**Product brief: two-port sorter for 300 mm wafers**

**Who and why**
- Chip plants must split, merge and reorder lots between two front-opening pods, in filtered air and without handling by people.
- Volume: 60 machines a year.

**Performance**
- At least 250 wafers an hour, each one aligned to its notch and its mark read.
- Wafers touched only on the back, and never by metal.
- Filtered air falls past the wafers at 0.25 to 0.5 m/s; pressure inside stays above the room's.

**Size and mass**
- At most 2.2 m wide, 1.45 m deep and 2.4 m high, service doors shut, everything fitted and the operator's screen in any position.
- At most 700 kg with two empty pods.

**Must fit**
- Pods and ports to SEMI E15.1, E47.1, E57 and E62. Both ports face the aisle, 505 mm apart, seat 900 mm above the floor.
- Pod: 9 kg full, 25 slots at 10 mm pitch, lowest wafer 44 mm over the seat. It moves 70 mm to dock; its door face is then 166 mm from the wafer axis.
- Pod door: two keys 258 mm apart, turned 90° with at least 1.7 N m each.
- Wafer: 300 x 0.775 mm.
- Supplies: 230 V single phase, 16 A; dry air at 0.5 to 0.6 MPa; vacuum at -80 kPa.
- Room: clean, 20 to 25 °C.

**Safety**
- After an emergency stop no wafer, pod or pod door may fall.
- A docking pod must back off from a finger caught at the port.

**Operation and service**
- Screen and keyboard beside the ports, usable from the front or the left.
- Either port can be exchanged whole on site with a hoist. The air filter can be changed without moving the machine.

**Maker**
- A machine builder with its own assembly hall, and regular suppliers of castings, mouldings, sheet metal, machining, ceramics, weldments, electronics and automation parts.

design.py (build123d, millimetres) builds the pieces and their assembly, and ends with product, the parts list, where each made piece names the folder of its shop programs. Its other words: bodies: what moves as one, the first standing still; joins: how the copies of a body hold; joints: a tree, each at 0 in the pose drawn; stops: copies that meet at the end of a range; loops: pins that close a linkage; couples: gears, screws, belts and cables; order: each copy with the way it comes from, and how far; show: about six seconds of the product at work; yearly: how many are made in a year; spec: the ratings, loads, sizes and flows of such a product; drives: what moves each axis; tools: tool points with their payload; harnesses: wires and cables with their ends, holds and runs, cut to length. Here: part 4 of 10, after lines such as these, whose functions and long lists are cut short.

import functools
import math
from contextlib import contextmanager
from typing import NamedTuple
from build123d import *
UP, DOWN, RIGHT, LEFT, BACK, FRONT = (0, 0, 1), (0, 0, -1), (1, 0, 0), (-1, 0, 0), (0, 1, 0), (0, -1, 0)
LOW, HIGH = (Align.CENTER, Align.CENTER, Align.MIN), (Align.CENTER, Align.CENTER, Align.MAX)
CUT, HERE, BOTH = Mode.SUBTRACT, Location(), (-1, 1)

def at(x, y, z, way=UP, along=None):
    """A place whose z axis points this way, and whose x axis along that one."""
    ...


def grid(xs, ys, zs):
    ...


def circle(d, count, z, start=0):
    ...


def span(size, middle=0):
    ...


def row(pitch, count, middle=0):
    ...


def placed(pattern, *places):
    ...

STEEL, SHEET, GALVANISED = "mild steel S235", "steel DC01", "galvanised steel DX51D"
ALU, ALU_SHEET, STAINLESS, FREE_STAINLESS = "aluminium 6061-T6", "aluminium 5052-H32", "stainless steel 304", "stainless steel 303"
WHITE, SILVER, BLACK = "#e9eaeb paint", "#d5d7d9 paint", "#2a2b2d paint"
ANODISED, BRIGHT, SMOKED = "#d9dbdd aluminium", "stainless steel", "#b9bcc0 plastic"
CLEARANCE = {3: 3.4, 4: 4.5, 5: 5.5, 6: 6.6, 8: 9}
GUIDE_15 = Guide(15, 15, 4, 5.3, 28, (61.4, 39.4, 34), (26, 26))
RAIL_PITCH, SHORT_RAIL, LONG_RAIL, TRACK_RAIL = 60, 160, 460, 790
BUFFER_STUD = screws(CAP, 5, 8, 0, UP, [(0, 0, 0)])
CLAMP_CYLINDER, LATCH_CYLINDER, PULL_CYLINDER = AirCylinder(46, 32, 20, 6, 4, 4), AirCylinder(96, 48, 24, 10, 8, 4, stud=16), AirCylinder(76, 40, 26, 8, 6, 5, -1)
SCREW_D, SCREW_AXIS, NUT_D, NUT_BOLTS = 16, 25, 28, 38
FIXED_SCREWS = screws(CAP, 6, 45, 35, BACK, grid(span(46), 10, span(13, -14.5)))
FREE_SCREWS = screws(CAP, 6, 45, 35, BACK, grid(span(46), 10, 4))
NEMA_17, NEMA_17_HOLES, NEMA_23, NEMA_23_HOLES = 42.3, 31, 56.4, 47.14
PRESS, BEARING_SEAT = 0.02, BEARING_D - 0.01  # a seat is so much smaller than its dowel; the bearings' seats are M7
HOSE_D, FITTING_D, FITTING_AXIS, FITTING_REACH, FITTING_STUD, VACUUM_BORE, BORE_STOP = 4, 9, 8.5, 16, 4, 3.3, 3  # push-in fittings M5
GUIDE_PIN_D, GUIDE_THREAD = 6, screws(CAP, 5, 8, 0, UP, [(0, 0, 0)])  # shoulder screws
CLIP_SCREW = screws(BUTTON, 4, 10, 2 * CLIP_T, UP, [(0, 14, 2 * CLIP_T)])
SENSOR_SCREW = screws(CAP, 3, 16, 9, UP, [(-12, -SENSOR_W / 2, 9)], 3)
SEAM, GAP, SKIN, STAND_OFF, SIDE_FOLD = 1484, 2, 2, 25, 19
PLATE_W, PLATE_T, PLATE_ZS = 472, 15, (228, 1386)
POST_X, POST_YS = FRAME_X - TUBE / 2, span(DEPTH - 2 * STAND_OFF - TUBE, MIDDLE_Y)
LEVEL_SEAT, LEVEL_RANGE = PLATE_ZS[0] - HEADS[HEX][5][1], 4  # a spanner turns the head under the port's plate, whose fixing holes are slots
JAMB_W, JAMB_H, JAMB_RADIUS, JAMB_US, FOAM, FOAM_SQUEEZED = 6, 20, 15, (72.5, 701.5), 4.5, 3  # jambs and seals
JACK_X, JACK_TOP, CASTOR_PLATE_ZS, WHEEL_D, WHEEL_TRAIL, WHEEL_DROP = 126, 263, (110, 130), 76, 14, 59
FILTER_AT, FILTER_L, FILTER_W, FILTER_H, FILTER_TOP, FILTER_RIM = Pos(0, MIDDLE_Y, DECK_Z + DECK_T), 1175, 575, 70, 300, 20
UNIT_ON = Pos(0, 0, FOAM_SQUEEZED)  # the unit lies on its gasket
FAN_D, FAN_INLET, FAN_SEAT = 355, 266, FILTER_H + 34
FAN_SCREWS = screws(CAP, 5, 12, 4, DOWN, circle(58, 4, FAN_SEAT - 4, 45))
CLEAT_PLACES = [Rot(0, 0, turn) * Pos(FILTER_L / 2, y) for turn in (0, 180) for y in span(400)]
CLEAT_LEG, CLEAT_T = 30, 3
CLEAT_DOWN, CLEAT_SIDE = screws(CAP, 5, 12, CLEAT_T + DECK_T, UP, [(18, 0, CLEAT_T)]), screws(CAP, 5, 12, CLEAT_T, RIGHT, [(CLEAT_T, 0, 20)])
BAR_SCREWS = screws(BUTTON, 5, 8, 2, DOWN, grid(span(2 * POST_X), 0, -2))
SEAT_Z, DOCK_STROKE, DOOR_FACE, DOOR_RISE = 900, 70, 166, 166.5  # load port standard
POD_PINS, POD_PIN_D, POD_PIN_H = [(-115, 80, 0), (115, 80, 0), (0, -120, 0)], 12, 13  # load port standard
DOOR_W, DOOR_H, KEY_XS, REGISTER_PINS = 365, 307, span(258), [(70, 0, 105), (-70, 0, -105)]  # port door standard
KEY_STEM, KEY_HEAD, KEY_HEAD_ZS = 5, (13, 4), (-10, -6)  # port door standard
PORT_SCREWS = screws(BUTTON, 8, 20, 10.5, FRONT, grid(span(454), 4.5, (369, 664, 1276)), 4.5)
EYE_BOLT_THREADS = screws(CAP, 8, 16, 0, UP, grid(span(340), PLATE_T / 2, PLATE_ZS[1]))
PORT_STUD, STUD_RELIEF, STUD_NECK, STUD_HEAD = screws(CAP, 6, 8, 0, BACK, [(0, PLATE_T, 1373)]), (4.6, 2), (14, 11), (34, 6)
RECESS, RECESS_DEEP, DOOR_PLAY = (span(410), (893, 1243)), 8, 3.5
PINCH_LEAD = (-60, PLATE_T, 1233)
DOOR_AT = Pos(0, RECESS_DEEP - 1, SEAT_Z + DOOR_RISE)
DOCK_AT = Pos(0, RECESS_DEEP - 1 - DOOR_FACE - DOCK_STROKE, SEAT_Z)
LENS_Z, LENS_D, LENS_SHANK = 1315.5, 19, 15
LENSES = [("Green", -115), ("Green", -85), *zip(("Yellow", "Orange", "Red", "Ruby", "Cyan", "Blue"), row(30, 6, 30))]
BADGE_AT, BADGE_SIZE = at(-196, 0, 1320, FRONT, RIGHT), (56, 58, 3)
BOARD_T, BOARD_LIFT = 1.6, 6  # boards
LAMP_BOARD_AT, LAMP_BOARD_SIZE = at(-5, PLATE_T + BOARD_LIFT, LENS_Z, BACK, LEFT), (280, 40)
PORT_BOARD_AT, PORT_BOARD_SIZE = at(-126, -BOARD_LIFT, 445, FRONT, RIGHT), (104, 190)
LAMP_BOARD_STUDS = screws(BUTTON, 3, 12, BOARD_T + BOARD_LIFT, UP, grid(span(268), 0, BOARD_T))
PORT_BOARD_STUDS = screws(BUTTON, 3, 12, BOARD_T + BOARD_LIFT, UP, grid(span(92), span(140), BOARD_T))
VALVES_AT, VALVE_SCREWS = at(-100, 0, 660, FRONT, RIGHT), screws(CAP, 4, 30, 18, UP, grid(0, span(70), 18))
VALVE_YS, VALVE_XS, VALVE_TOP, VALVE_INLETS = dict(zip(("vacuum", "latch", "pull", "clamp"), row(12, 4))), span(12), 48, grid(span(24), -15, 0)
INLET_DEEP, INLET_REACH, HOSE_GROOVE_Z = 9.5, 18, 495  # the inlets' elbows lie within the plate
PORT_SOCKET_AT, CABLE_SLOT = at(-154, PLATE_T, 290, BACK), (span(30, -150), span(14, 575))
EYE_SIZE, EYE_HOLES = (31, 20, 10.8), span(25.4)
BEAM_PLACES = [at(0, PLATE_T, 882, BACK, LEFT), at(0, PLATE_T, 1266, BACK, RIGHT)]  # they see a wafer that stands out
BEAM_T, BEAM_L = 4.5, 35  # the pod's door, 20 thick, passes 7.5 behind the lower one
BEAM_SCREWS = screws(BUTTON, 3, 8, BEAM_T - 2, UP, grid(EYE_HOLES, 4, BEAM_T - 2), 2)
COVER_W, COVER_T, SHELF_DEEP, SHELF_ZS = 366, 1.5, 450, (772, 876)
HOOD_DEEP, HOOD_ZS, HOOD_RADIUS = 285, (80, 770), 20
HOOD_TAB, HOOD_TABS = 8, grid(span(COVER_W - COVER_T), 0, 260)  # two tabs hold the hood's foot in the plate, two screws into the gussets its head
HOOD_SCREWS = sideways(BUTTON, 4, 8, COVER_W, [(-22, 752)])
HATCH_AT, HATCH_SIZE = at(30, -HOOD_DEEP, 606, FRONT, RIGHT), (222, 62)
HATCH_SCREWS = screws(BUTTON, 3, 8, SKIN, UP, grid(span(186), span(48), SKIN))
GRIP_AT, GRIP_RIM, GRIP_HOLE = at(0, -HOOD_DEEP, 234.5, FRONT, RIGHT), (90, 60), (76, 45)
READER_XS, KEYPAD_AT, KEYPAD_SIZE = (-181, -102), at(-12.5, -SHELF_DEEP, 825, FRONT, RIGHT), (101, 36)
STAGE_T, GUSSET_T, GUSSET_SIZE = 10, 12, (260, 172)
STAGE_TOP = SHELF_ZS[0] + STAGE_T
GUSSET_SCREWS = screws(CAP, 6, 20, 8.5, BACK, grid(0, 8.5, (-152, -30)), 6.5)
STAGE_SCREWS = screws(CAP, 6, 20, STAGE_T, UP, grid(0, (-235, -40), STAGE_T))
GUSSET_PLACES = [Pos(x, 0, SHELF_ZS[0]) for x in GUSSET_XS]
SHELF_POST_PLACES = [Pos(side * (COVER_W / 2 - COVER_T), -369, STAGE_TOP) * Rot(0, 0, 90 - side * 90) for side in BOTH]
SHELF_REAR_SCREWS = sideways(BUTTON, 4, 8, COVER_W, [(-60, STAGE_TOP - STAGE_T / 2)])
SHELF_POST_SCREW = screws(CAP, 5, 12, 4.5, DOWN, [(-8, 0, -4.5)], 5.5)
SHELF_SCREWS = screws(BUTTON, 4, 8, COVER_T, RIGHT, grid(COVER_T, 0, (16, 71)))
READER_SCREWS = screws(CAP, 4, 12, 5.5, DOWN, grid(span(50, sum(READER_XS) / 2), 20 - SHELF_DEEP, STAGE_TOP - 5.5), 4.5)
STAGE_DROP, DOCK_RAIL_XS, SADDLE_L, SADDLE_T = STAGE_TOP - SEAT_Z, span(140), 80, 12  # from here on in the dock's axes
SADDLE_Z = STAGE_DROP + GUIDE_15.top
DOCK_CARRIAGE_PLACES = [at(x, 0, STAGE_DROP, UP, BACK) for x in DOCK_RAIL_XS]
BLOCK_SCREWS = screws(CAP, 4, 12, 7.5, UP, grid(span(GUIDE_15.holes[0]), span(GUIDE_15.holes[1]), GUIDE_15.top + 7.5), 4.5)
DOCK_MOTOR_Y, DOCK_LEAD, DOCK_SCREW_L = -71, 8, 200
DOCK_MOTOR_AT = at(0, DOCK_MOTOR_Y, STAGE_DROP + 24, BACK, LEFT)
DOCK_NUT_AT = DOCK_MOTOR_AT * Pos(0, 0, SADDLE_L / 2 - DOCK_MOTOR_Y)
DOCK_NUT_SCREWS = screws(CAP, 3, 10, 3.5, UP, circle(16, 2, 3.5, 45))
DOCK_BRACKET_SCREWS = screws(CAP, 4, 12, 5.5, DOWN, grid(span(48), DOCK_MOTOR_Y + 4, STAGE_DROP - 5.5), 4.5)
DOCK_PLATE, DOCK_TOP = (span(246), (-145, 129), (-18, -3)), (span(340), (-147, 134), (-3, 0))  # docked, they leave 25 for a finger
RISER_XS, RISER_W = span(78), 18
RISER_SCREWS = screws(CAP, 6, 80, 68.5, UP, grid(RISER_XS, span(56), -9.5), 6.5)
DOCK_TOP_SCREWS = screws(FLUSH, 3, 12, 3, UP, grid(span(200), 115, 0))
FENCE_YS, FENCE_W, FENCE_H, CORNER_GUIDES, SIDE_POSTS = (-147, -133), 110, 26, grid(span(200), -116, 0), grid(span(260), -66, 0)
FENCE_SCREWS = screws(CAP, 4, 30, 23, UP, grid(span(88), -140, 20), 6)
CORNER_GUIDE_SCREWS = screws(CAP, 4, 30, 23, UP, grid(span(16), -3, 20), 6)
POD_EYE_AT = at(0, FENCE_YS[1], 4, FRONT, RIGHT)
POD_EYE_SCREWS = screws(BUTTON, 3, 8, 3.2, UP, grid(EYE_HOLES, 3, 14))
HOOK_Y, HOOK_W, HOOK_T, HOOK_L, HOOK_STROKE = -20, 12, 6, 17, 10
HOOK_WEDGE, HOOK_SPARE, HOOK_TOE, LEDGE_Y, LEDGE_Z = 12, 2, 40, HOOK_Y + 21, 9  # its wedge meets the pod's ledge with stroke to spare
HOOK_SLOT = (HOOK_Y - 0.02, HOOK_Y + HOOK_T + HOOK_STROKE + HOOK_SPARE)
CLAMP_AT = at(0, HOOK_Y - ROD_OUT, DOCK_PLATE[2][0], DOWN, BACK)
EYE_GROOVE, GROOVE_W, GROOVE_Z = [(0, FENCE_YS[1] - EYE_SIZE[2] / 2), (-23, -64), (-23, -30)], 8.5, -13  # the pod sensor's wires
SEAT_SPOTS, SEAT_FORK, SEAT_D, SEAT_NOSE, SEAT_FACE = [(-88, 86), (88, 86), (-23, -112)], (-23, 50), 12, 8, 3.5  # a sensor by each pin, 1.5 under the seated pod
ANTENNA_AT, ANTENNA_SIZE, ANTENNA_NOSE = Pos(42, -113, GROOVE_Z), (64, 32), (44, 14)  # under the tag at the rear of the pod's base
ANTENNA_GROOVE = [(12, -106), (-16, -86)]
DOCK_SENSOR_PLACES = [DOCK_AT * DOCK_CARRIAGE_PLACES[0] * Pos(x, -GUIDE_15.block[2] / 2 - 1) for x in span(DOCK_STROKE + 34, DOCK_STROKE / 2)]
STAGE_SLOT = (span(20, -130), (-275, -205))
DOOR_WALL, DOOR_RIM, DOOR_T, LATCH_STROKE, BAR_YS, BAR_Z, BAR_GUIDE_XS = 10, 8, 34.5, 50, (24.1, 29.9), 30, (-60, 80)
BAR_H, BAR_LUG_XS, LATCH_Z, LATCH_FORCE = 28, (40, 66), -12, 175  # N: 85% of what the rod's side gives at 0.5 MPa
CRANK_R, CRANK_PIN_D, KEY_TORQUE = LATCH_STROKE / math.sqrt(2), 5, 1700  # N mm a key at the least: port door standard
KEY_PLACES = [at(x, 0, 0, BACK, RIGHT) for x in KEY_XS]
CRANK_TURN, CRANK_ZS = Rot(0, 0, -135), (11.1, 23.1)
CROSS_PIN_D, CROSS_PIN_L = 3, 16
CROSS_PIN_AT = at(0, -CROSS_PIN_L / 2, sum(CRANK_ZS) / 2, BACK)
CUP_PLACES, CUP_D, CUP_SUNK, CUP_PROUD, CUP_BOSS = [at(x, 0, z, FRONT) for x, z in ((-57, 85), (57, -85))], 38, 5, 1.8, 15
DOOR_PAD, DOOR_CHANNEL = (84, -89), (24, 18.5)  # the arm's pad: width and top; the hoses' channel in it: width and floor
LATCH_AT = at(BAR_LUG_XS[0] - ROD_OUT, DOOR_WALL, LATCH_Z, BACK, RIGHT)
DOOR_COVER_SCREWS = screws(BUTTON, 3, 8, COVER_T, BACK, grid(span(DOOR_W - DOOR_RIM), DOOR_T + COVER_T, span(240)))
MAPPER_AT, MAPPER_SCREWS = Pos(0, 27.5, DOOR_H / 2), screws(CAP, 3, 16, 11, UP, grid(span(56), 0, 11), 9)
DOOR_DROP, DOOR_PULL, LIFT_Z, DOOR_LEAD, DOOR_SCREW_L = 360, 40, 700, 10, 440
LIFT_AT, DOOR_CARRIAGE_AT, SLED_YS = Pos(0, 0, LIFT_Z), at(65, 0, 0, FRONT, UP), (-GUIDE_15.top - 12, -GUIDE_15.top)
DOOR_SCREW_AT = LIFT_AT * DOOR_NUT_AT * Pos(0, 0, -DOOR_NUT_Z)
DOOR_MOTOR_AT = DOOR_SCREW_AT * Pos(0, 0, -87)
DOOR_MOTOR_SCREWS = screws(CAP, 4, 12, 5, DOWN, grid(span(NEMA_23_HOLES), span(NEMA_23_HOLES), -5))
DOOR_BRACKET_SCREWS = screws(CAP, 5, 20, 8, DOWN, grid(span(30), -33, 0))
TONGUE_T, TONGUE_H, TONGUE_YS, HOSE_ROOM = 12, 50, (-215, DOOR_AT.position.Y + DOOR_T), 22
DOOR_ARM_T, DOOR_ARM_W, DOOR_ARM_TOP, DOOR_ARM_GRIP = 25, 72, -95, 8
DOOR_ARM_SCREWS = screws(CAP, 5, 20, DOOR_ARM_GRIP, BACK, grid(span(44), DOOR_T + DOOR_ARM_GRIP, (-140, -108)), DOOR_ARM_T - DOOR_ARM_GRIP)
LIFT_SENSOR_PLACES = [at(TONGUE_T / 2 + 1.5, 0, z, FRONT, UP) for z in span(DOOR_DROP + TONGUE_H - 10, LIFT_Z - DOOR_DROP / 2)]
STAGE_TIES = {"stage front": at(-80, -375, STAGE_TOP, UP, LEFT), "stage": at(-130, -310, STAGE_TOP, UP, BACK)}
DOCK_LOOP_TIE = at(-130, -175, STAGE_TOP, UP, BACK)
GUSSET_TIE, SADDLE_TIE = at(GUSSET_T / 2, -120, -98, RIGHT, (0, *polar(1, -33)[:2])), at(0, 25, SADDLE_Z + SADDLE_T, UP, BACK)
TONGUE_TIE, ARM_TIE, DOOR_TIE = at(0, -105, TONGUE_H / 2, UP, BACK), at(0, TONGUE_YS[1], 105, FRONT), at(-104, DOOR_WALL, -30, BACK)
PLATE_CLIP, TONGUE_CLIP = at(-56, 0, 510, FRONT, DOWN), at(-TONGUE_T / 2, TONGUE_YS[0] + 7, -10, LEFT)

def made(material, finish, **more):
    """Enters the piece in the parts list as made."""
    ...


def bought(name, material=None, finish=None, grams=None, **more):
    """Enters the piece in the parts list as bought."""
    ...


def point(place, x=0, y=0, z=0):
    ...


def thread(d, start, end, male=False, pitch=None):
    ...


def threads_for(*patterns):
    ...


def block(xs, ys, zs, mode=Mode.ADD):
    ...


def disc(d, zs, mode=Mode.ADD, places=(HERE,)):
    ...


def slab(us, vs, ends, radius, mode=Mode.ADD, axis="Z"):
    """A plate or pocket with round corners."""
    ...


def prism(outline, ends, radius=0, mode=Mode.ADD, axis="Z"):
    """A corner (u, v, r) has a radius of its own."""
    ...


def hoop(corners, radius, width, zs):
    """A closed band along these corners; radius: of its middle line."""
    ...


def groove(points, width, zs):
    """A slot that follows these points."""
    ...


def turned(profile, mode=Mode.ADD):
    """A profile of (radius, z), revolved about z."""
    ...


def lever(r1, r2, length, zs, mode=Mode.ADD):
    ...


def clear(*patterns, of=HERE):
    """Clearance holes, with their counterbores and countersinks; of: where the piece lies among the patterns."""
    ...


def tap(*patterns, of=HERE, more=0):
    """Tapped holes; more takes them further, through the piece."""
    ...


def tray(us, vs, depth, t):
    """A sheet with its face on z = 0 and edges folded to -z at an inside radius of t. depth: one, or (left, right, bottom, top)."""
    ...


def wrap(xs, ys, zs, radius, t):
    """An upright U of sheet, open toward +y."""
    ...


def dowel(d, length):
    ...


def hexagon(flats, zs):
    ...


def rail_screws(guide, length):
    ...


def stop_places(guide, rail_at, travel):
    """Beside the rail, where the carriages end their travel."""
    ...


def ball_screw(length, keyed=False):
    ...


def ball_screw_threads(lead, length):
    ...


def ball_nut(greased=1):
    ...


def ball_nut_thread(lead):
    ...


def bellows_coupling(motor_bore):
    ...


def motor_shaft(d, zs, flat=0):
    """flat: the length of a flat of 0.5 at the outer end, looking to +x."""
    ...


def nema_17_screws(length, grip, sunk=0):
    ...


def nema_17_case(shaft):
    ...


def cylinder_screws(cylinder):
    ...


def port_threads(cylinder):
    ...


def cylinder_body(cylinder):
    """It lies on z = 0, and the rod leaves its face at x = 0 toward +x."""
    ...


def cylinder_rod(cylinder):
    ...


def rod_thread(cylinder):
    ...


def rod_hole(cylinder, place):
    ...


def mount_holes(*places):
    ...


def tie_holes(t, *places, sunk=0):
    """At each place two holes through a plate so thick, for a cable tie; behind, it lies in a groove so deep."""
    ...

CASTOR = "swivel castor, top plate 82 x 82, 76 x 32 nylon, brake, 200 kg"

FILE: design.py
@bought(CASTOR, "zinc steel", "zinc steel", 300)
def make_castor_fork():
    with BuildPart() as part:
        disc(66, (-17, -8.1))
        for side in BOTH:
            prism([(-30, -10), (28, -10), (WHEEL_TRAIL + 13, -WHEEL_DROP - 12), (WHEEL_TRAIL - 14, -WHEEL_DROP - 12), (-28, -44)], span(3, side * 19), 6, axis="Y")
        block((-31, -28), span(38), (-42, -12))
        prism([(24, -12), (48, -12), (54, -17), (54, -20), (47, -15), (24, -15)], span(26), axis="Y")  # brake pedal
        disc(10, span(41), places=[at(WHEEL_TRAIL, 0, -WHEEL_DROP, BACK)])
        disc(18, (20.5, 25), places=[at(WHEEL_TRAIL, 0, -WHEEL_DROP, way) for way in (FRONT, BACK)])
        disc(12.1, (-17, -8), CUT)
    return part.part


@bought(CASTOR, "PA6", "black plastic", 140)
def make_castor_wheel():
    axle = [at(WHEEL_TRAIL, 0, -WHEEL_DROP, BACK)]
    with BuildPart() as part:
        disc(WHEEL_D, span(32), places=axle)
        fillet(part.edges().filter_by(GeomType.CIRCLE), 5)
        disc(22, span(34.6), places=axle)
        disc(10.1, span(36), CUT, axle)
    return part.part


# ======== Clean air

FILTER_UNIT = "ceiling filter unit 1175 x 575 x 300 with fan box, U15, 980 m3/h"
FAN_MOTOR = "external rotor motor, commutated, 230 V 170 W, with backward-curved wheel 355"


@bought(FILTER_UNIT, "aluminium frame, glass fibre paper", "white", 8120, threads=threads_for(placed(CLEAT_SIDE, *[UNIT_ON.inverse() * p for p in CLEAT_PLACES])))
def make_filter_panel():
    length, width = FILTER_L - 2 * FILTER_RIM, FILTER_W - 2 * FILTER_RIM
    with BuildPart() as part:
        block(span(FILTER_L), span(FILTER_W), (0, FILTER_H))
        block(span(length), span(width), (0, FILTER_H), CUT)
        with Locations((0, 0, 10)):
            Box(length, width, 3, align=LOW)
            with GridLocations(50, 0, length // 50, 1):
                Box(2, width, FILTER_H - 20, align=LOW)  # pleats
        tap(placed(CLEAT_SIDE, *CLEAT_PLACES), of=UNIT_ON)
    return part.part


@bought(FILTER_UNIT, "galvanised steel sheet", "zinc steel", 14400)
def make_fan_box():
    lid = FILTER_TOP - 15
    with BuildPart() as part:
        block(span(FILTER_L), span(FILTER_W), (FILTER_H, lid))
        disc(FAN_INLET + 40, (lid, FILTER_TOP))
        block(span(FILTER_L - 2.4), span(FILTER_W - 2.4), (FILTER_H, lid - 1.2), CUT)
        disc(FAN_INLET, (FILTER_H, FILTER_TOP), CUT)
        for y in row(FAN_INLET / 24, 23):  # finger guard, gaps of 8
            block(span(2 * math.sqrt((FAN_INLET / 2 + 8) ** 2 - y ** 2)), span(3, y), (FILTER_TOP - 4, FILTER_TOP - 1))
        block(span(70, 50 - FILTER_L / 2), span(110), (lid, FILTER_TOP))  # speed control
    return part.part


@bought(FILTER_UNIT, "galvanised steel sheet", "zinc steel", 2200)
def make_fan_bridge():
    with BuildPart() as part:
        block(span(FILTER_L - 2.4), span(60), (FAN_SEAT - 4, FAN_SEAT))
        clear(FAN_SCREWS)
    return part.part


@bought(FAN_MOTOR, "steel", "black paint", 1700, threads=threads_for(FAN_SCREWS))
def make_fan_motor():
    with BuildPart() as part:
        disc(90, (FAN_SEAT, FAN_SEAT + 46))
        disc(20, (FAN_SEAT + 46, FAN_SEAT + 76))
        tap(FAN_SCREWS)
    return part.part


@bought(FAN_MOTOR, "aluminium", "black", 2100)
def make_fan_wheel():
    low, high = FAN_SEAT + 46.1, FILTER_TOP - 25
    with BuildPart() as part:
        with BuildSketch(Plane.XY.offset(low)):
            with PolarLocations(0.4 * FAN_D, 7):
                Rectangle(0.26 * FAN_D, 2.5, rotation=55)
        extrude(amount=high - low)
        disc(FAN_D, (high, high + 2))
        disc(0.72 * FAN_D, (high, high + 2), CUT)
        disc(FAN_D, (low, low + 2.5))
        disc(92, (low, low + 40))
        disc(20.1, (low, low + 30), CUT)
    return part.part


@bought("foam tape 15 x 4.5, closed cell, self-adhesive, 3.4 m", "EPDM foam", "grey rubber", 30)
def make_filter_gasket():
    (x0, x1), (y0, y1) = span(FILTER_L - FILTER_RIM), span(FILTER_W - FILTER_RIM)
    return hoop([(x0, y0), (x1, y0), (x1, y1), (x0, y1)], 12, 15, (0, FOAM))


@made("aluminium 6063-T6", ANODISED)
def make_filter_cleat():
    with BuildPart() as part:
        prism([(0, 0), (CLEAT_LEG, 0), (CLEAT_LEG, CLEAT_T), (CLEAT_T, CLEAT_T), (CLEAT_T, CLEAT_LEG), (0, CLEAT_LEG)], span(40), axis="Y")
        clear(CLEAT_DOWN, CLEAT_SIDE)
    return part.part


def ceiling_bar_feet():
    for side in BOTH:
        block((side * 500, side * (POST_X + 12)), span(24), (-2, 0))
    clear(BAR_SCREWS)


@bought("ionizer bar 1060 long, 24 V 10 W, with end brackets", "ABS", "#d8d4c8 plastic", 950)
def make_ionizer_bar():
    with BuildPart() as part:
        slab(span(30), (-48, 0), span(1060), 5, axis="X")
        disc(12, (-56, -48), places=grid(row(80, 13), 0, 0))  # emitters
        ceiling_bar_feet()
    return part.part


@bought("machine lamp LED bar 40 x 1040, 32 W, 24 V, with end brackets", "PC", "white plastic", 900)
def make_cabinet_lamp():
    with BuildPart() as part:
        slab(span(40), (-30, 0), span(1040), 7, axis="X")
        ceiling_bar_feet()
    return part.part

# ======== Load port: plate and covers

@made(ALU, WHITE, threads=threads_for(PORT_STUD))
def make_port_plate():
    rail_at = LIFT_AT * DOOR_CARRIAGE_AT * Pos(-DOOR_DROP / 2, 0)
    with BuildPart() as part:
        block(span(PLATE_W), (0, PLATE_T), PLATE_ZS)
        slab(*RECESS, (0, RECESS_DEEP), 6, CUT, "Y")
        slab(span(DOOR_W + 2 * DOOR_PLAY), span(DOOR_H + 2 * DOOR_PLAY, DOOR_AT.position.Z), (0, PLATE_T), 12, CUT, "Y")
        slab(span(TONGUE_T + 4), (LIFT_Z - DOOR_DROP - TONGUE_H / 2 - 6, LIFT_Z + TONGUE_H / 2 + HOSE_ROOM + 14), (0, PLATE_T), 6, CUT, "Y")
        slab(*CABLE_SLOT, (0, PLATE_T), 6, CUT, "Y")
        disc(16, (-PLATE_T, 0), CUT, [PORT_SOCKET_AT])  # M16 x 1.5
        for x, _, z in (point(VALVES_AT, *p) for p in VALVE_INLETS):  # air and vacuum lie in grooves, clear of the pod's door
            slab(span(14, x), (z - 23, z + 7), (0, PLATE_T), 6, CUT, "Y")
            slab(span(8.5, x), (HOSE_GROOVE_Z, z - 10), (INLET_DEEP - 3.2, PLATE_T), 4.2, CUT, "Y")
        disc(4.5, (-PLATE_T, 0), CUT, [at(*PINCH_LEAD, BACK)])
        disc(HOOD_TAB + 0.5, (0, PLATE_T), CUT, [at(*p, BACK) for p in HOOD_TABS])
        for d, deep in ((CLEARANCE[PORT_SCREWS.d], -PORT_SCREWS.grip), (15, PORT_SCREWS.sunk)):
            with BuildSketch(*[Plane(seat) for seat in PORT_SCREWS.seats]):
                SlotOverall(d + LEVEL_RANGE, d)
            extrude(amount=deep, mode=CUT)
        tap(placed(SENSOR_SCREW, *LIFT_SENSOR_PLACES), placed(CLIP_SCREW, PLATE_CLIP), EYE_BOLT_THREADS, PORT_STUD)
        disc(LENS_SHANK, (0, PLATE_T), CUT, [at(x, 0, LENS_Z, BACK) for _, x in LENSES])
        clear(placed(GUSSET_SCREWS, *GUSSET_PLACES))
        tap(placed(rail_screws(GUIDE_15, LONG_RAIL), rail_at), placed(BUFFER_STUD, *stop_places(GUIDE_15, rail_at, DOOR_DROP)),
            placed(FIXED_SCREWS, DOOR_SCREW_AT), placed(FREE_SCREWS, DOOR_SCREW_AT * Pos(0, 0, DOOR_SCREW_L)), placed(DOOR_BRACKET_SCREWS, DOOR_MOTOR_AT),
            placed(LAMP_BOARD_STUDS, LAMP_BOARD_AT), placed(PORT_BOARD_STUDS, PORT_BOARD_AT), placed(BEAM_SCREWS, *BEAM_PLACES))
        tap(placed(VALVE_SCREWS, VALVES_AT), more=1)
    return part.part


@made(FREE_STAINLESS, BRIGHT, threads=thread(PORT_STUD.d, (0, 0, -STUD_RELIEF[1]), (0, 0, -PORT_STUD.length), True))
def make_port_stud():
    """The head's cone leads it behind the bar."""
    r, tip, (root, relief), (neck, high), (head, thick) = PORT_STUD.d / 2, -PORT_STUD.length, STUD_RELIEF, STUD_NECK, STUD_HEAD
    with BuildPart() as part:
        turned([(0, tip), (r - 0.6, tip), (r, tip + 0.6), (r, -relief), (root / 2, -relief), (root / 2, 0), (neck / 2, 0), (neck / 2, high),
                (head / 2 - 3, high), (head / 2, high + 3), (head / 2, high + thick), (0, high + thick)])
        disc(4.2, (high, high + thick), CUT, circle(21, 2, 0, 90))  # for a pin spanner
    return part.part


def lens():
    with BuildPart() as part:
        disc(LENS_D, (0, 3))
        fillet(part.edges().sort_by(Axis.Z)[-1], 2)
        disc(LENS_SHANK + 0.09, (-12, 0))
    return part.part


@bought("press-in lamp lens 15 mm, head 19, green", "PC", "#3fae55 plastic", 4)
def make_green_lens():
    return lens()


@bought("press-in lamp lens 15 mm, head 19, yellow", "PC", "#e8e04a plastic", 4)
def make_yellow_lens():
    return lens()


@bought("press-in lamp lens 15 mm, head 19, orange", "PC", "#eb9a2c plastic", 4)
def make_orange_lens():
    return lens()


@bought("press-in lamp lens 15 mm, head 19, red", "PC", "#dd3524 plastic", 4)
def make_red_lens():
    return lens()


@bought("press-in lamp lens 15 mm, head 19, dark red", "PC", "#641c2c plastic", 4)
def make_ruby_lens():
    return lens()


@bought("press-in lamp lens 15 mm, head 19, light blue", "PC", "#6cc6dc plastic", 4)
def make_cyan_lens():
    return lens()


@bought("press-in lamp lens 15 mm, head 19, blue", "PC", "#1c2f8f plastic", 4)
def make_blue_lens():
    return lens()


@made("acrylic", "white plastic")
def make_badge():
    with BuildPart() as part:
        slab(span(BADGE_SIZE[0]), span(BADGE_SIZE[1]), (0, BADGE_SIZE[2]), 2)
    return part.part


def board(size, pattern):
    with BuildPart() as part:
        slab(span(size[0]), span(size[1]), (0, BOARD_T), 3)
        clear(pattern)
    return part.part


@made("FR4", "green plastic")
def make_lamp_board():
    return board(LAMP_BOARD_SIZE, LAMP_BOARD_STUDS)


@made("FR4", "green plastic")
def make_port_board():
    return board(PORT_BOARD_SIZE, PORT_BOARD_STUDS)


@bought("board support 6 high, self-adhesive foot 12 x 12", "PA6", "white plastic", 0.4)
def make_board_rest():
    with BuildPart() as part:
        slab(span(12), span(12), (-BOARD_LIFT, 1.5 - BOARD_LIFT), 1)
        disc(5, (-BOARD_LIFT, 0))
    return part.part


@bought("board support 6 high, locking snap head for a hole of 3.2, stud M3, nylon", "PA6", "white plastic", 0.3, threads=thread(3, (0, 0, -BOARD_LIFT), (0, 0, -BOARD_LIFT - 4.4), True))
def make_board_spacer():
    with BuildPart() as part:
        hexagon(6, (-BOARD_LIFT, 0))
        turned([(0, -BOARD_LIFT - 4.4), (1.5, -BOARD_LIFT - 4.4), (1.5, -1), (1.58, -1), (1.58, BOARD_T), (1.95, BOARD_T), (1, BOARD_T + 3), (0, BOARD_T + 3)])
        block(span(1), span(8), (-3, BOARD_T + 3), CUT)
    return part.part


def inlet_mouths():
    return [at(x, y - INLET_REACH, -INLET_DEEP, FRONT) for x, y, _ in VALVE_INLETS]


@bought("valve block, three 5/3 exhaust-centre valves with supply and exhaust throttles, one bistable 3/2 vacuum valve with check valve and switch, 10 mm, eight coils 24 V 1 W",
        "aluminium", "#c9ccd0 plastic", 370)
def make_valve_block():
    """Without power the cylinders, which all lie level, are vented, and the cups keep their vacuum."""
    with BuildPart() as part:
        block(span(50), span(80), (0, 18))
        for name, y in VALVE_YS.items():
            block(span(74), span(10, y), (18, VALVE_TOP))
            disc(HOSE_D + 0.1, (VALVE_TOP - 11, VALVE_TOP), CUT, grid(VALVE_XS[name == "vacuum":], y, 0))  # push-in ports
        disc(12, (0.2 - PLATE_T, 0), places=VALVE_INLETS)
        disc(10, (-INLET_REACH, 0), places=inlet_mouths())
        disc(6.1, (-13, 0), CUT, inlet_mouths())
        clear(VALVE_SCREWS)
    return part.part


@bought("pinch sensor, pressure-sensitive film frame 404 x 344 x 0.5, trips at 5 N, self-adhesive, with leads", "PET", WHITE.replace("paint", "plastic"), 14)
def make_pinch_sensor():
    """It lines the recess that the pod closes on: a finger on it sends the dock back."""
    with BuildPart() as part:
        slab(*[(low + 3, high - 3) for low, high in RECESS], (RECESS_DEEP - 0.5, RECESS_DEEP), 4, axis="Y")
        slab(span(DOOR_W + 2 * DOOR_PLAY + 2), span(DOOR_H + 2 * DOOR_PLAY + 2, DOOR_AT.position.Z), (0, PLATE_T), 13, CUT, "Y")
        disc(4, (RECESS_DEEP - PLATE_T, 0), places=[at(*PINCH_LEAD, BACK)])  # its cable leaves through the plate
    return part.part


@bought("panel plug M12, 5 poles, 4 A, M16 x 1.5, with leads", "brass", "nickel", 18, threads=thread(16, (0, 0, 0), (0, 0, -10), True, 1.5))
def make_port_socket():
    return m12_socket(1, [*circle(5, 4, 0, 45), (0, 0)])


def m12_socket(pin, pins):
    with BuildPart() as part:
        disc(16, (-10, 0))
        hexagon(19, (0, 4))
        disc(12, (4, 15))
        disc(9, (6, 15), CUT)
        disc(pin, (6, 13), places=pins)
    return part.part


def eye_case(thick=EYE_SIZE[2], length=EYE_SIZE[0]):
    """It looks toward +y."""
    slab(span(length), (0, EYE_SIZE[1]), (0, thick), 1)
    slab(span(18), span(0.6 * thick, thick / 2), (EYE_SIZE[1] - 0.4, EYE_SIZE[1]), 1, CUT, "Y")


@bought("through-beam sensor, flat, sender or receiver, PNP 24 V", "PBT", "black plastic", 12)
def make_beam_sensor():
    with BuildPart() as part:
        eye_case(BEAM_T, BEAM_L)
        clear(BEAM_SCREWS)
    return part.part


@made(SHEET, WHITE)
def make_port_hood():
    with BuildPart() as part:
        wrap(span(COVER_W), (-HOOD_DEEP, 0), HOOD_ZS, HOOD_RADIUS, COVER_T)
        for place, size in ((HATCH_AT, (170, 40)), (GRIP_AT, GRIP_HOLE)):
            with BuildSketch(Plane(place)):
                RectangleRounded(*size, 2)
            extrude(amount=-COVER_T, mode=CUT)
        for x, _, z in HOOD_TABS:
            prism([(0, z - HOOD_TAB / 2), (8, z - HOOD_TAB / 2, 3), (8, z + HOOD_TAB / 2, 3), (0, z + HOOD_TAB / 2)], span(COVER_T, x), axis="X")
        tap(placed(HATCH_SCREWS, HATCH_AT))
        clear(HOOD_SCREWS)
    return part.part


@made(SHEET, "#a6a9ac paint")
def make_hood_hatch():
    with BuildPart() as part:
        slab(span(HATCH_SIZE[0]), span(HATCH_SIZE[1]), (0, SKIN), 8)
        clear(HATCH_SCREWS)
    return part.part


@bought("snap-in recessed pull 90 x 60, for a cut-out of 76 x 45", "ABS", "white plastic", 24, inside="#9a9c9e plastic")
def make_hood_grip():
    w, h = GRIP_HOLE[0] - 0.2, GRIP_HOLE[1] - 0.2
    with BuildPart() as part:
        slab(span(GRIP_RIM[0]), span(GRIP_RIM[1]), (0, 2.5), 4)
        slab(span(w), span(h), (-22, 0), 2.5)
        for side in BOTH:
            prism([(side * w / 2, -COVER_T), (side * (w / 2 + 0.6), -COVER_T), (side * w / 2, -7)], span(16), axis="Y")
        slab(span(w - 3), span(h - 3), (-20.5, 2.5), 1.5, CUT)
    return part.part


# ======== Load port: stage and dock

@made(ALU, ANODISED)
def make_stage_gusset():
    deep, high = GUSSET_SIZE
    with BuildPart() as part:
        prism([(0, 0), (-deep, 0), (-deep, -25), (-30, -high), (0, -high)], span(GUSSET_T), axis="X")
        prism([(-28, -26), (-205, -26), (-28, -140)], span(GUSSET_T), 10, CUT, "X")
        tap(GUSSET_SCREWS, STAGE_SCREWS)
        tap(HOOD_SCREWS, of=GUSSET_PLACES[0], more=4)
        tie_holes(GUSSET_T, GUSSET_TIE, sunk=2)
    return part.part


@made(ALU, ANODISED)
def make_stage_base():
    rails = [DOCK_AT * place * Pos(DOCK_STROKE / 2, 0) for place in DOCK_CARRIAGE_PLACES]
    with BuildPart() as part:
        slab(span(COVER_W - 2 * COVER_T), (2 - SHELF_DEEP, 0), (SHELF_ZS[0], STAGE_TOP), 3)
        slab(*STAGE_SLOT, (SHELF_ZS[0], STAGE_TOP), 8, CUT)  # way for cables and hoses
        mount_holes(DOCK_LOOP_TIE)
        tie_holes(STAGE_T, *STAGE_TIES.values())
        clear(placed(STAGE_SCREWS, *GUSSET_PLACES), placed(SHELF_POST_SCREW, *SHELF_POST_PLACES), READER_SCREWS, placed(DOCK_BRACKET_SCREWS, DOCK_AT))
        tap(placed(rail_screws(GUIDE_15, SHORT_RAIL), *rails), placed(BUFFER_STUD, *stop_places(GUIDE_15, rails[0], DOCK_STROKE)),
            placed(SENSOR_SCREW, *DOCK_SENSOR_PLACES), SHELF_REAR_SCREWS, more=4)
    return part.part


@made(ALU, ANODISED)
def make_shelf_post():
    with BuildPart() as part:
        block((-16, 0), span(16), (0, 84))
        tap(SHELF_POST_SCREW, SHELF_SCREWS)
    return part.part


@made(SHEET, WHITE)
def make_shelf_cover():
    high, here, y = SHELF_ZS[1] - SHELF_ZS[0], Pos(0, 0, SHELF_ZS[1]), DOCK_AT.position.Y
    with BuildPart() as part:
        tray(span(COVER_W), (-SHELF_DEEP, 0), (high, high, high, 0), COVER_T)
        slab(span(102), (y + CLAMP_AT.position.Y - CLAMP_CYLINDER.length - 3, y + SADDLE_L / 2 + DOCK_STROKE + 3), (-COVER_T, 0), 4, CUT)
        block((COVER_T + 0.1 - COVER_W / 2, READER_XS[1] + 1.5), (-SHELF_DEEP, 2 - SHELF_DEEP), (-high, -8), CUT)
        disc(12, (-COVER_T, 0), CUT, [here.inverse() * KEYPAD_AT])
        clear(placed(SHELF_SCREWS, *SHELF_POST_PLACES), SHELF_REAR_SCREWS, of=here)
    return part.part


@bought("pod tag reader 134 kHz for a remote antenna, RS-232, 24 V 3 W", "ABS", "#dfe0e1 plastic", 210, threads=threads_for(READER_SCREWS))
def make_tag_reader():
    with BuildPart() as part:
        block(READER_XS, (-SHELF_DEEP, 36 - SHELF_DEEP), (STAGE_TOP, SHELF_ZS[1] - 8.3))
        block(READER_XS, (-SHELF_DEEP, 1.8 - SHELF_DEEP), (SHELF_ZS[0], STAGE_TOP))
        tap(READER_SCREWS)
    return part.part


@bought("tag antenna 134 kHz, potted ferrite rod, tuned for a metal seat, reads to 60 mm, with coax lead", "ABS", "black plastic", 45)
def make_tag_antenna():
    """The dock's top holds its foot down; the rod lies in the nose, which looks through a window."""
    with BuildPart() as part:
        slab(*(span(size - 0.4) for size in ANTENNA_SIZE), (0, DOCK_TOP[2][0] - GROOVE_Z), 6)
        slab(*map(span, ANTENNA_NOSE), (0, SEAT_FACE - GROOVE_Z), 3)
    return part.part


def antenna_room(inset, zs):
    x, y, _ = point(ANTENNA_AT)
    slab(span(ANTENNA_SIZE[0] - 2 * inset, x), span(ANTENNA_SIZE[1] - 2 * inset, y), zs, 6, CUT)


@bought("membrane key 101 x 36, lit, self-adhesive, 24 V", "PET", "#aeb0b3 plastic", 6)
def make_load_key():
    with BuildPart() as part:
        slab(span(KEYPAD_SIZE[0]), span(KEYPAD_SIZE[1]), (0, 1.2), 2)
        slab(span(44), span(16), (1.2, 1.7), 3)
    return part.part


DOCK_MOTOR = "stepper motor, size 17, with socket, 1.7 A, lead screw Tr8 x 8 x 200 and nut"


@bought(DOCK_MOTOR, "steel", "black paint", 260, threads=threads_for(nema_17_screws(4, 0)))
def make_dock_motor():
    return nema_17_case(8)


@bought(DOCK_MOTOR, STAINLESS, BRIGHT, 85, threads=thread(8, (0, 0, 3), (0, 0, DOCK_SCREW_L), True, DOCK_LEAD))
def make_dock_screw():
    return motor_shaft(8, (-33.9, DOCK_SCREW_L))


@bought(DOCK_MOTOR, "brass", "brass", 12, threads=thread(8, (0, 0, -10), (0, 0, 5), pitch=DOCK_LEAD))
def make_dock_nut():
    with BuildPart() as part:
        disc(22, (0, 3.5))
        disc(10.2, (-10, 5))
        disc(8.1, (-10, 5), CUT)
        clear(DOCK_NUT_SCREWS)
    return part.part


@made(ALU, ANODISED)
def make_dock_motor_bracket():
    with BuildPart() as part:
        block(span(60), (DOCK_MOTOR_Y, DOCK_MOTOR_Y + 8), (STAGE_DROP, STAGE_DROP + 48))
        disc(22.1, (0, 8), CUT, [DOCK_MOTOR_AT])
        clear(placed(nema_17_screws(10, 6, 2), DOCK_MOTOR_AT))
        tap(DOCK_BRACKET_SCREWS)
    return part.part


@made(ALU, ANODISED)
def make_dock_saddle():
    with BuildPart() as part:
        slab(span(180), span(SADDLE_L), (SADDLE_Z, SADDLE_Z + SADDLE_T), 4)
        block(span(28), span(SADDLE_L), (SADDLE_Z - 17, SADDLE_Z))
        disc(10.5, (-SADDLE_L, 0), CUT, [DOCK_NUT_AT])
        clear(placed(BLOCK_SCREWS, *DOCK_CARRIAGE_PLACES))
        tap(placed(DOCK_NUT_SCREWS, DOCK_NUT_AT), RISER_SCREWS)
        mount_holes(SADDLE_TIE)
    return part.part


@made(ALU, ANODISED)
def make_dock_riser():
    with BuildPart() as part:
        block(span(RISER_W), span(SADDLE_L), (SADDLE_Z + SADDLE_T, DOCK_PLATE[2][0]))
        clear(RISER_SCREWS, of=Pos(RISER_XS[0], 0))
    return part.part


@made(ALU, ANODISED)
def make_dock_plate():
    with BuildPart() as part:
        slab(*DOCK_PLATE, 4)
        block(span(HOOK_W + 0.2), HOOK_SLOT, DOCK_PLATE[2], CUT)
        for y in (HOOK_SLOT[0] + 3, HOOK_SLOT[1] - 3):  # the slot's corners are relieved
            groove([(-HOOK_W / 2, y), (HOOK_W / 2, y)], 6, DOCK_PLATE[2])
        groove(EYE_GROOVE[:2], GROOVE_W, (GROOVE_Z, 0))
        groove(EYE_GROOVE[1:], GROOVE_W, DOCK_PLATE[2])
        for spot in SEAT_SPOTS:
            groove([spot, SEAT_FORK], GROOVE_W, (GROOVE_Z, 0))
        disc(SEAT_D + 0.2, (GROOVE_Z, 0), CUT, SEAT_SPOTS)
        antenna_room(0, (GROOVE_Z, 0))
        groove(ANTENNA_GROOVE, GROOVE_W, (GROOVE_Z, 0))
        disc(8, DOCK_PLATE[2], CUT, POD_PINS)
        clear(RISER_SCREWS)
        tap(DOCK_TOP_SCREWS, FENCE_SCREWS, placed(CORNER_GUIDE_SCREWS, *[Pos(*p) for p in CORNER_GUIDES]), placed(cylinder_screws(CLAMP_CYLINDER), CLAMP_AT))
    return part.part


@made(STAINLESS, BRIGHT)
def make_dock_top():
    with BuildPart() as part:
        slab(*DOCK_TOP, 6)
        slab(span(HOOK_W + 3), (HOOK_SLOT[0] - 1, HOOK_SLOT[1] + 1), DOCK_TOP[2], 1.5, CUT)
        disc(GROOVE_W, DOCK_TOP[2], CUT, EYE_GROOVE[:1])
        disc(POD_PIN_D + 0.5, DOCK_TOP[2], CUT, POD_PINS)  # it lifts off over the pins
        disc(SEAT_NOSE + 0.5, DOCK_TOP[2], CUT, SEAT_SPOTS)
        disc(6, DOCK_TOP[2], CUT, SIDE_POSTS)
        antenna_room(3, DOCK_TOP[2])
        clear(DOCK_TOP_SCREWS, FENCE_SCREWS, placed(CORNER_GUIDE_SCREWS, *[Pos(*p) for p in CORNER_GUIDES]))
    return part.part


@made(FREE_STAINLESS, BRIGHT)
def make_pod_pin():
    """Kinematic coupling pin of the load port standard: its end bears in a V groove at 45 degrees."""
    r = POD_PIN_D / 2
    with BuildPart() as part:
        with BuildSketch(Plane.XZ):
            with BuildLine():
                Polyline((1.1, POD_PIN_H), (0, POD_PIN_H), (0, -16), (3.5, -16), (4.015, -15), (4.015, DOCK_TOP[2][0]), (r, DOCK_TOP[2][0]), (r, 4.4))
                RadiusArc((r, 4.4), (1.1, POD_PIN_H), -10)
            make_face()
        revolve(axis=Axis.Z)
    return part.part


@made("acetal (POM)", "white plastic")
def make_pod_fence():
    with BuildPart() as part:
        block(span(FENCE_W), FENCE_YS, (0, FENCE_H))
        slab(span(EYE_SIZE[0] + 5), (2, 2 * FENCE_H), (FENCE_YS[1] - EYE_SIZE[2], FENCE_YS[1]), 3, CUT, "Y")
        slab(span(EYE_SIZE[0] + 5), (14, 2 * FENCE_H), FENCE_YS, 3, CUT, "Y")
        groove([EYE_GROOVE[0], (0, FENCE_YS[1])], GROOVE_W, (0, FENCE_H))
        clear(FENCE_SCREWS, placed(POD_EYE_SCREWS, POD_EYE_AT))
    return part.part


@bought("diffuse light sensor with M3 holes, 50 mm, PNP 24 V", "PBT", "black plastic", 12, threads=threads_for(POD_EYE_SCREWS))
def make_pod_sensor():
    with BuildPart() as part:
        eye_case()
        tap(POD_EYE_SCREWS)
    return part.part


@bought("convergent-beam light sensor 12 x 16.5, sees 0.5 to 2.5 mm, PNP 24 V, with cable", "PBT", "black plastic", 4)
def make_seat_sensor():
    with BuildPart() as part:
        disc(SEAT_D, (GROOVE_Z, DOCK_TOP[2][0]))
        disc(SEAT_NOSE, (DOCK_TOP[2][0], SEAT_FACE))
        disc(SEAT_NOSE - 2, (SEAT_FACE - 0.3, SEAT_FACE), CUT)
    return part.part


@made("acetal (POM)", "white plastic")
def make_corner_guide():
    with BuildPart() as part:
        prism([(-12, 0), (12, 0), (12, 14), (4, FENCE_H), (-12, FENCE_H)], span(34), axis="X")
        clear(CORNER_GUIDE_SCREWS)
    return part.part


@made(FREE_STAINLESS, BRIGHT)
def make_side_post():
    with BuildPart() as part:
        turned([(0, -3), (3.015, -3), (3.015, 0), (7, 0), (7, FENCE_H - 3), (5, FENCE_H), (0, FENCE_H)])
    return part.part


CLAMP_NAME, LATCH_NAME, PULL_NAME = (f"flat air cylinder, bore {bore}, stroke {stroke}, double acting, with two reed switches"
                                     for bore, stroke in ((16, 15), (25, LATCH_STROKE), (20, DOOR_PULL)))


@bought(CLAMP_NAME, "aluminium", "aluminium", 62, threads=port_threads(CLAMP_CYLINDER))
def make_clamp_cylinder():
    return cylinder_body(CLAMP_CYLINDER)


@bought(CLAMP_NAME, STAINLESS, BRIGHT, 10, threads=rod_thread(CLAMP_CYLINDER))
def make_clamp_rod():
    return cylinder_rod(CLAMP_CYLINDER)


@made(FREE_STAINLESS, BRIGHT)
def make_pod_hook():
    """A C round the pod's ledge and the dock plate: the wedge draws the pod down, and the toe under the plate keeps that load off the piston rod."""
    stem, tip, toe, under = HOOK_Y + HOOK_T, HOOK_Y + HOOK_L, HOOK_Y + HOOK_TOE, DOCK_PLATE[2][0] - 0.05
    root, nose = (LEDGE_Z + (y + HOOK_STROKE - LEDGE_Y) * math.tan(math.radians(HOOK_WEDGE)) for y in (stem, tip))
    relief = [(stem + 5.2, under), (stem + 5.2, under - 4, 2.5), (stem, under - 4, 2.5)]
    with BuildPart() as part:
        prism([(HOOK_Y, under - 17), (tip, under - 17), (toe, under - 6), (toe, under, 1), *relief,
               (stem, root, 2.5), (tip, nose, 1), (tip, 15, 1), (HOOK_Y, 15, 2)], span(HOOK_W), axis="X")
        rod_hole(CLAMP_CYLINDER, CLAMP_AT)
    return part.part


# ======== Load port: door

@made(ALU, ANODISED)
def make_port_door():
    with BuildPart() as part:
        slab(span(DOOR_W), span(DOOR_H), (0, DOOR_T), 9, axis="Y")
        with BuildSketch(Plane.XZ.offset(-DOOR_T)) as pocket:
            Rectangle(DOOR_W - 2 * DOOR_RIM, DOOR_H - 2 * DOOR_RIM)
            with Locations((0, -DOOR_H / 2)):
                Rectangle(DOOR_PAD[0], DOOR_H + 2 * DOOR_PAD[1], mode=CUT)
            fillet(pocket.vertices(), 8)
        extrude(amount=DOOR_T - DOOR_WALL, mode=CUT)
        guides = [at(x, 0, BAR_Z, BACK) for x in BAR_GUIDE_XS]
        disc(16, (DOOR_WALL, BAR_YS[0] - 0.1), places=guides)
        disc(12, (-CUP_BOSS, -DOOR_WALL), places=CUP_PLACES)
        disc(GUIDE_THREAD.d, (DOOR_WALL + 2, BAR_YS[0]), CUT, guides)  # M5
        disc(10, (0, DOOR_WALL), CUT, KEY_PLACES)
        disc(6, (0, DOOR_WALL), CUT, [at(*p, BACK) for p in REGISTER_PINS])
        disc(CUP_D + 2, (-CUP_SUNK, 0), CUT, CUP_PLACES)
        disc(5, (-CUP_BOSS, 0), CUT, CUP_PLACES)  # M5: the cup from the front, its fitting from behind
        block(span(DOOR_CHANNEL[0]), (DOOR_CHANNEL[1], DOOR_T), (-DOOR_H / 2, DOOR_PAD[1]), CUT)
        disc(8.5, (-DOOR_RIM, 0), CUT, [MAPPER_AT])  # the mapper's plug
        mount_holes(DOOR_TIE)
        tap(DOOR_COVER_SCREWS, DOOR_ARM_SCREWS, placed(cylinder_screws(LATCH_CYLINDER), LATCH_AT))
        tap(placed(MAPPER_SCREWS, MAPPER_AT), more=3)
    return part.part


@made(ALU_SHEET, ANODISED)
def make_port_door_cover():
    with BuildPart() as part:
        slab(span(DOOR_W), span(DOOR_H), (DOOR_T, DOOR_T + COVER_T), 9, axis="Y")
        slab(span(DOOR_ARM_W + 1), (-DOOR_H, DOOR_ARM_TOP + 0.5), (DOOR_T, DOOR_T + COVER_T), 5, CUT, "Y")  # it comes off with the arm in place
        clear(DOOR_COVER_SCREWS)
    return part.part


@made(FREE_STAINLESS, BRIGHT)
def make_register_pin():
    with BuildPart() as part:
        turned([(0, -9), (2.6, -9), (3.015, -8), (3.015, 0), (4.5, 0), (4.5, 8), (2.5, 11), (0, 11)])  # 9 across, 11 proud: port door standard
    return part.part


@bought("vacuum suction cup 38 mm, flat, low, silicone, M5 male, 38 N", "silicone rubber on brass", "#55585b rubber", 6, threads=thread(5, (0, 0, -CUP_SUNK), (0, 0, -DOOR_WALL), True))
def make_door_cup():
    with BuildPart() as part:
        turned([(1, -DOOR_WALL), (2.5, -DOOR_WALL), (2.5, -CUP_SUNK), (12, -CUP_SUNK), (CUP_D / 2, CUP_PROUD - 0.8), (CUP_D / 2, CUP_PROUD), (11, -2.5), (1, -2.5)])
    return part.part


@bought("dry-running flanged bush, bore 8, outside 10, 10 long", "PA6", "#d8d4c8 plastic", 0.6)
def make_key_bush():
    with BuildPart() as part:
        turned([(4.02, 1), (5, 1), (5, DOOR_WALL), (7.5, DOOR_WALL), (7.5, DOOR_WALL + 1), (4.02, DOOR_WALL + 1)])
    return part.part


@made("stainless steel 17-4PH", BRIGHT)
def make_latch_key():
    with BuildPart() as part:
        disc(KEY_HEAD[0], KEY_HEAD_ZS)
        block(span(KEY_HEAD[0]), span(KEY_HEAD[1]), KEY_HEAD_ZS, Mode.INTERSECT)
        turned([(0, KEY_HEAD_ZS[1]), (KEY_STEM / 2, KEY_HEAD_ZS[1]), (KEY_STEM / 2, 0), (4.9, 0), (4.9, 0.95), (3.98, 0.95), (3.98, CRANK_ZS[1]), (0, CRANK_ZS[1])])
        disc(CROSS_PIN_D, (0, CROSS_PIN_L), CUT, [CRANK_TURN * CROSS_PIN_AT])
    return part.part


@made(FREE_STAINLESS, BRIGHT)
def make_key_crank():
    with BuildPart() as part:
        lever(8, 4.5, CRANK_R, CRANK_ZS)
        disc(8, CRANK_ZS, CUT)
        disc(CRANK_PIN_D, (CRANK_ZS[1], BAR_YS[1] - 0.4), places=[(CRANK_R, 0)])
        disc(CROSS_PIN_D - PRESS, (-1, CROSS_PIN_L + 1), CUT, [CROSS_PIN_AT])
    return part.part


@bought("ISO2338 3x16")
def make_cross_pin():
    return dowel(CROSS_PIN_D, CROSS_PIN_L)

@made("acetal (POM)", "white plastic")
def make_latch_bar():
    """Its slots run in cleanroom grease."""
    back, (lug, lug_end), foot = LATCH_STROKE / 2, BAR_LUG_XS, LATCH_Z - 10
    with BuildPart() as part:
        (left, right), (low, high) = (KEY_XS[0] - back - 10, KEY_XS[1] - back + 10), span(BAR_H, BAR_Z)
        prism([(left, low), (lug, low), (lug, foot, 0), (lug_end, foot, 0), (lug_end, low), (right, low), (right, high), (left, high)], BAR_YS, 4.5, axis="Y")
        block(BAR_LUG_XS, (BAR_YS[1] - 16, BAR_YS[1]), (foot, low - 6))
        with BuildSketch(Plane.XZ.offset(-BAR_YS[1])):
            with Locations(*[(x - back, BAR_Z) for x in BAR_GUIDE_XS]):
                SlotCenterToCenter(LATCH_STROKE, GUIDE_PIN_D + 0.08)
            with Locations(*[(x - back, BAR_Z) for x in KEY_XS]):
                SlotCenterToCenter(12, CRANK_PIN_D + 0.08, rotation=90)
        extrude(amount=BAR_YS[1] - BAR_YS[0], mode=CUT)
        rod_hole(LATCH_CYLINDER, LATCH_AT)
    return part.part


def shoulder_screw(d, length, tip, tip_length, head, height):
    with BuildPart() as part:
        turned([(0, -tip_length), (tip / 2, -tip_length), (tip / 2, 0), (d / 2 - 0.01, 0), (d / 2 - 0.01, length), (head / 2, length), (head / 2, length + height), (0, length + height)])
        with BuildSketch(Plane.XY.offset(length + height)):
            RegularPolygon(d / 4, 6, major_radius=False)
        extrude(amount=-0.6 * height, mode=CUT)
    return part.part


@bought(LATCH_NAME, "aluminium", "aluminium", 84, threads=port_threads(LATCH_CYLINDER))
def make_latch_cylinder():
    return cylinder_body(LATCH_CYLINDER)


@bought(LATCH_NAME, STAINLESS, BRIGHT, 13, threads=rod_thread(LATCH_CYLINDER))
def make_latch_rod():
    return cylinder_rod(LATCH_CYLINDER)


@bought("wafer mapping sensor, reflective, laser class 1, 24 V 2 W", "aluminium", "black paint", 55)
def make_mapping_sensor():
    with BuildPart() as part:
        slab(span(66), span(14), (0, 20), 2)
        slab(span(44), (7, 15), (-7, -6.5), 2, CUT, "Y")
        clear(MAPPER_SCREWS)
    return part.part


# ======== Load port: door lift and pull

DOOR_SCREW = f"ball screw 16 x {DOOR_LEAD}, {DOOR_SCREW_L} long, with flanged nut"
DOOR_MOTOR = "NEMA stepper motor 23, 56 x 56, round shaft 8, 1.2 N m, with spring brake 24 V"


@bought(DOOR_SCREW, "bearing steel", "ground steel", 700, threads=ball_screw_threads(DOOR_LEAD, DOOR_SCREW_L))
def make_door_screw():
    return ball_screw(DOOR_SCREW_L)


@bought(DOOR_SCREW, "bearing steel", "ground steel", 230, threads=ball_nut_thread(DOOR_LEAD))
def make_door_nut():
    return ball_nut(greased=-1)


@bought(DOOR_MOTOR, "steel", "black paint", 1140)
def make_door_motor():
    with BuildPart() as part:
        slab(span(NEMA_23), span(NEMA_23), (-56, 0), 4)
        with Locations(*grid(span(NEMA_23), span(NEMA_23), -5)):
            Box(18, 18, 51, align=HIGH, mode=CUT)
        disc(54, (-96, -56))  # brake
        disc(38.1, (0, 1.6))
        disc(8.1, (-80, 1.6), CUT)
        clear(DOOR_MOTOR_SCREWS)
    return part.part


@bought(DOOR_MOTOR, "steel", "ground steel", 40)
def make_door_motor_shaft():
    return motor_shaft(8, (-79.9, 21))


@bought("bellows coupling 32 x 40, clamp hubs 8 and 10", "aluminium", "aluminium", 55)
def make_door_coupling():
    return bellows_coupling(8)


@made(ALU, ANODISED)
def make_door_motor_bracket():
    with BuildPart() as part:
        slab(span(60), (-SCREW_AXIS - PLATE_T, 30), (0, 8), 3)
        disc(38.2, (0, 8), CUT)
        clear(DOOR_BRACKET_SCREWS)
        tap(DOOR_MOTOR_SCREWS)
    return part.part
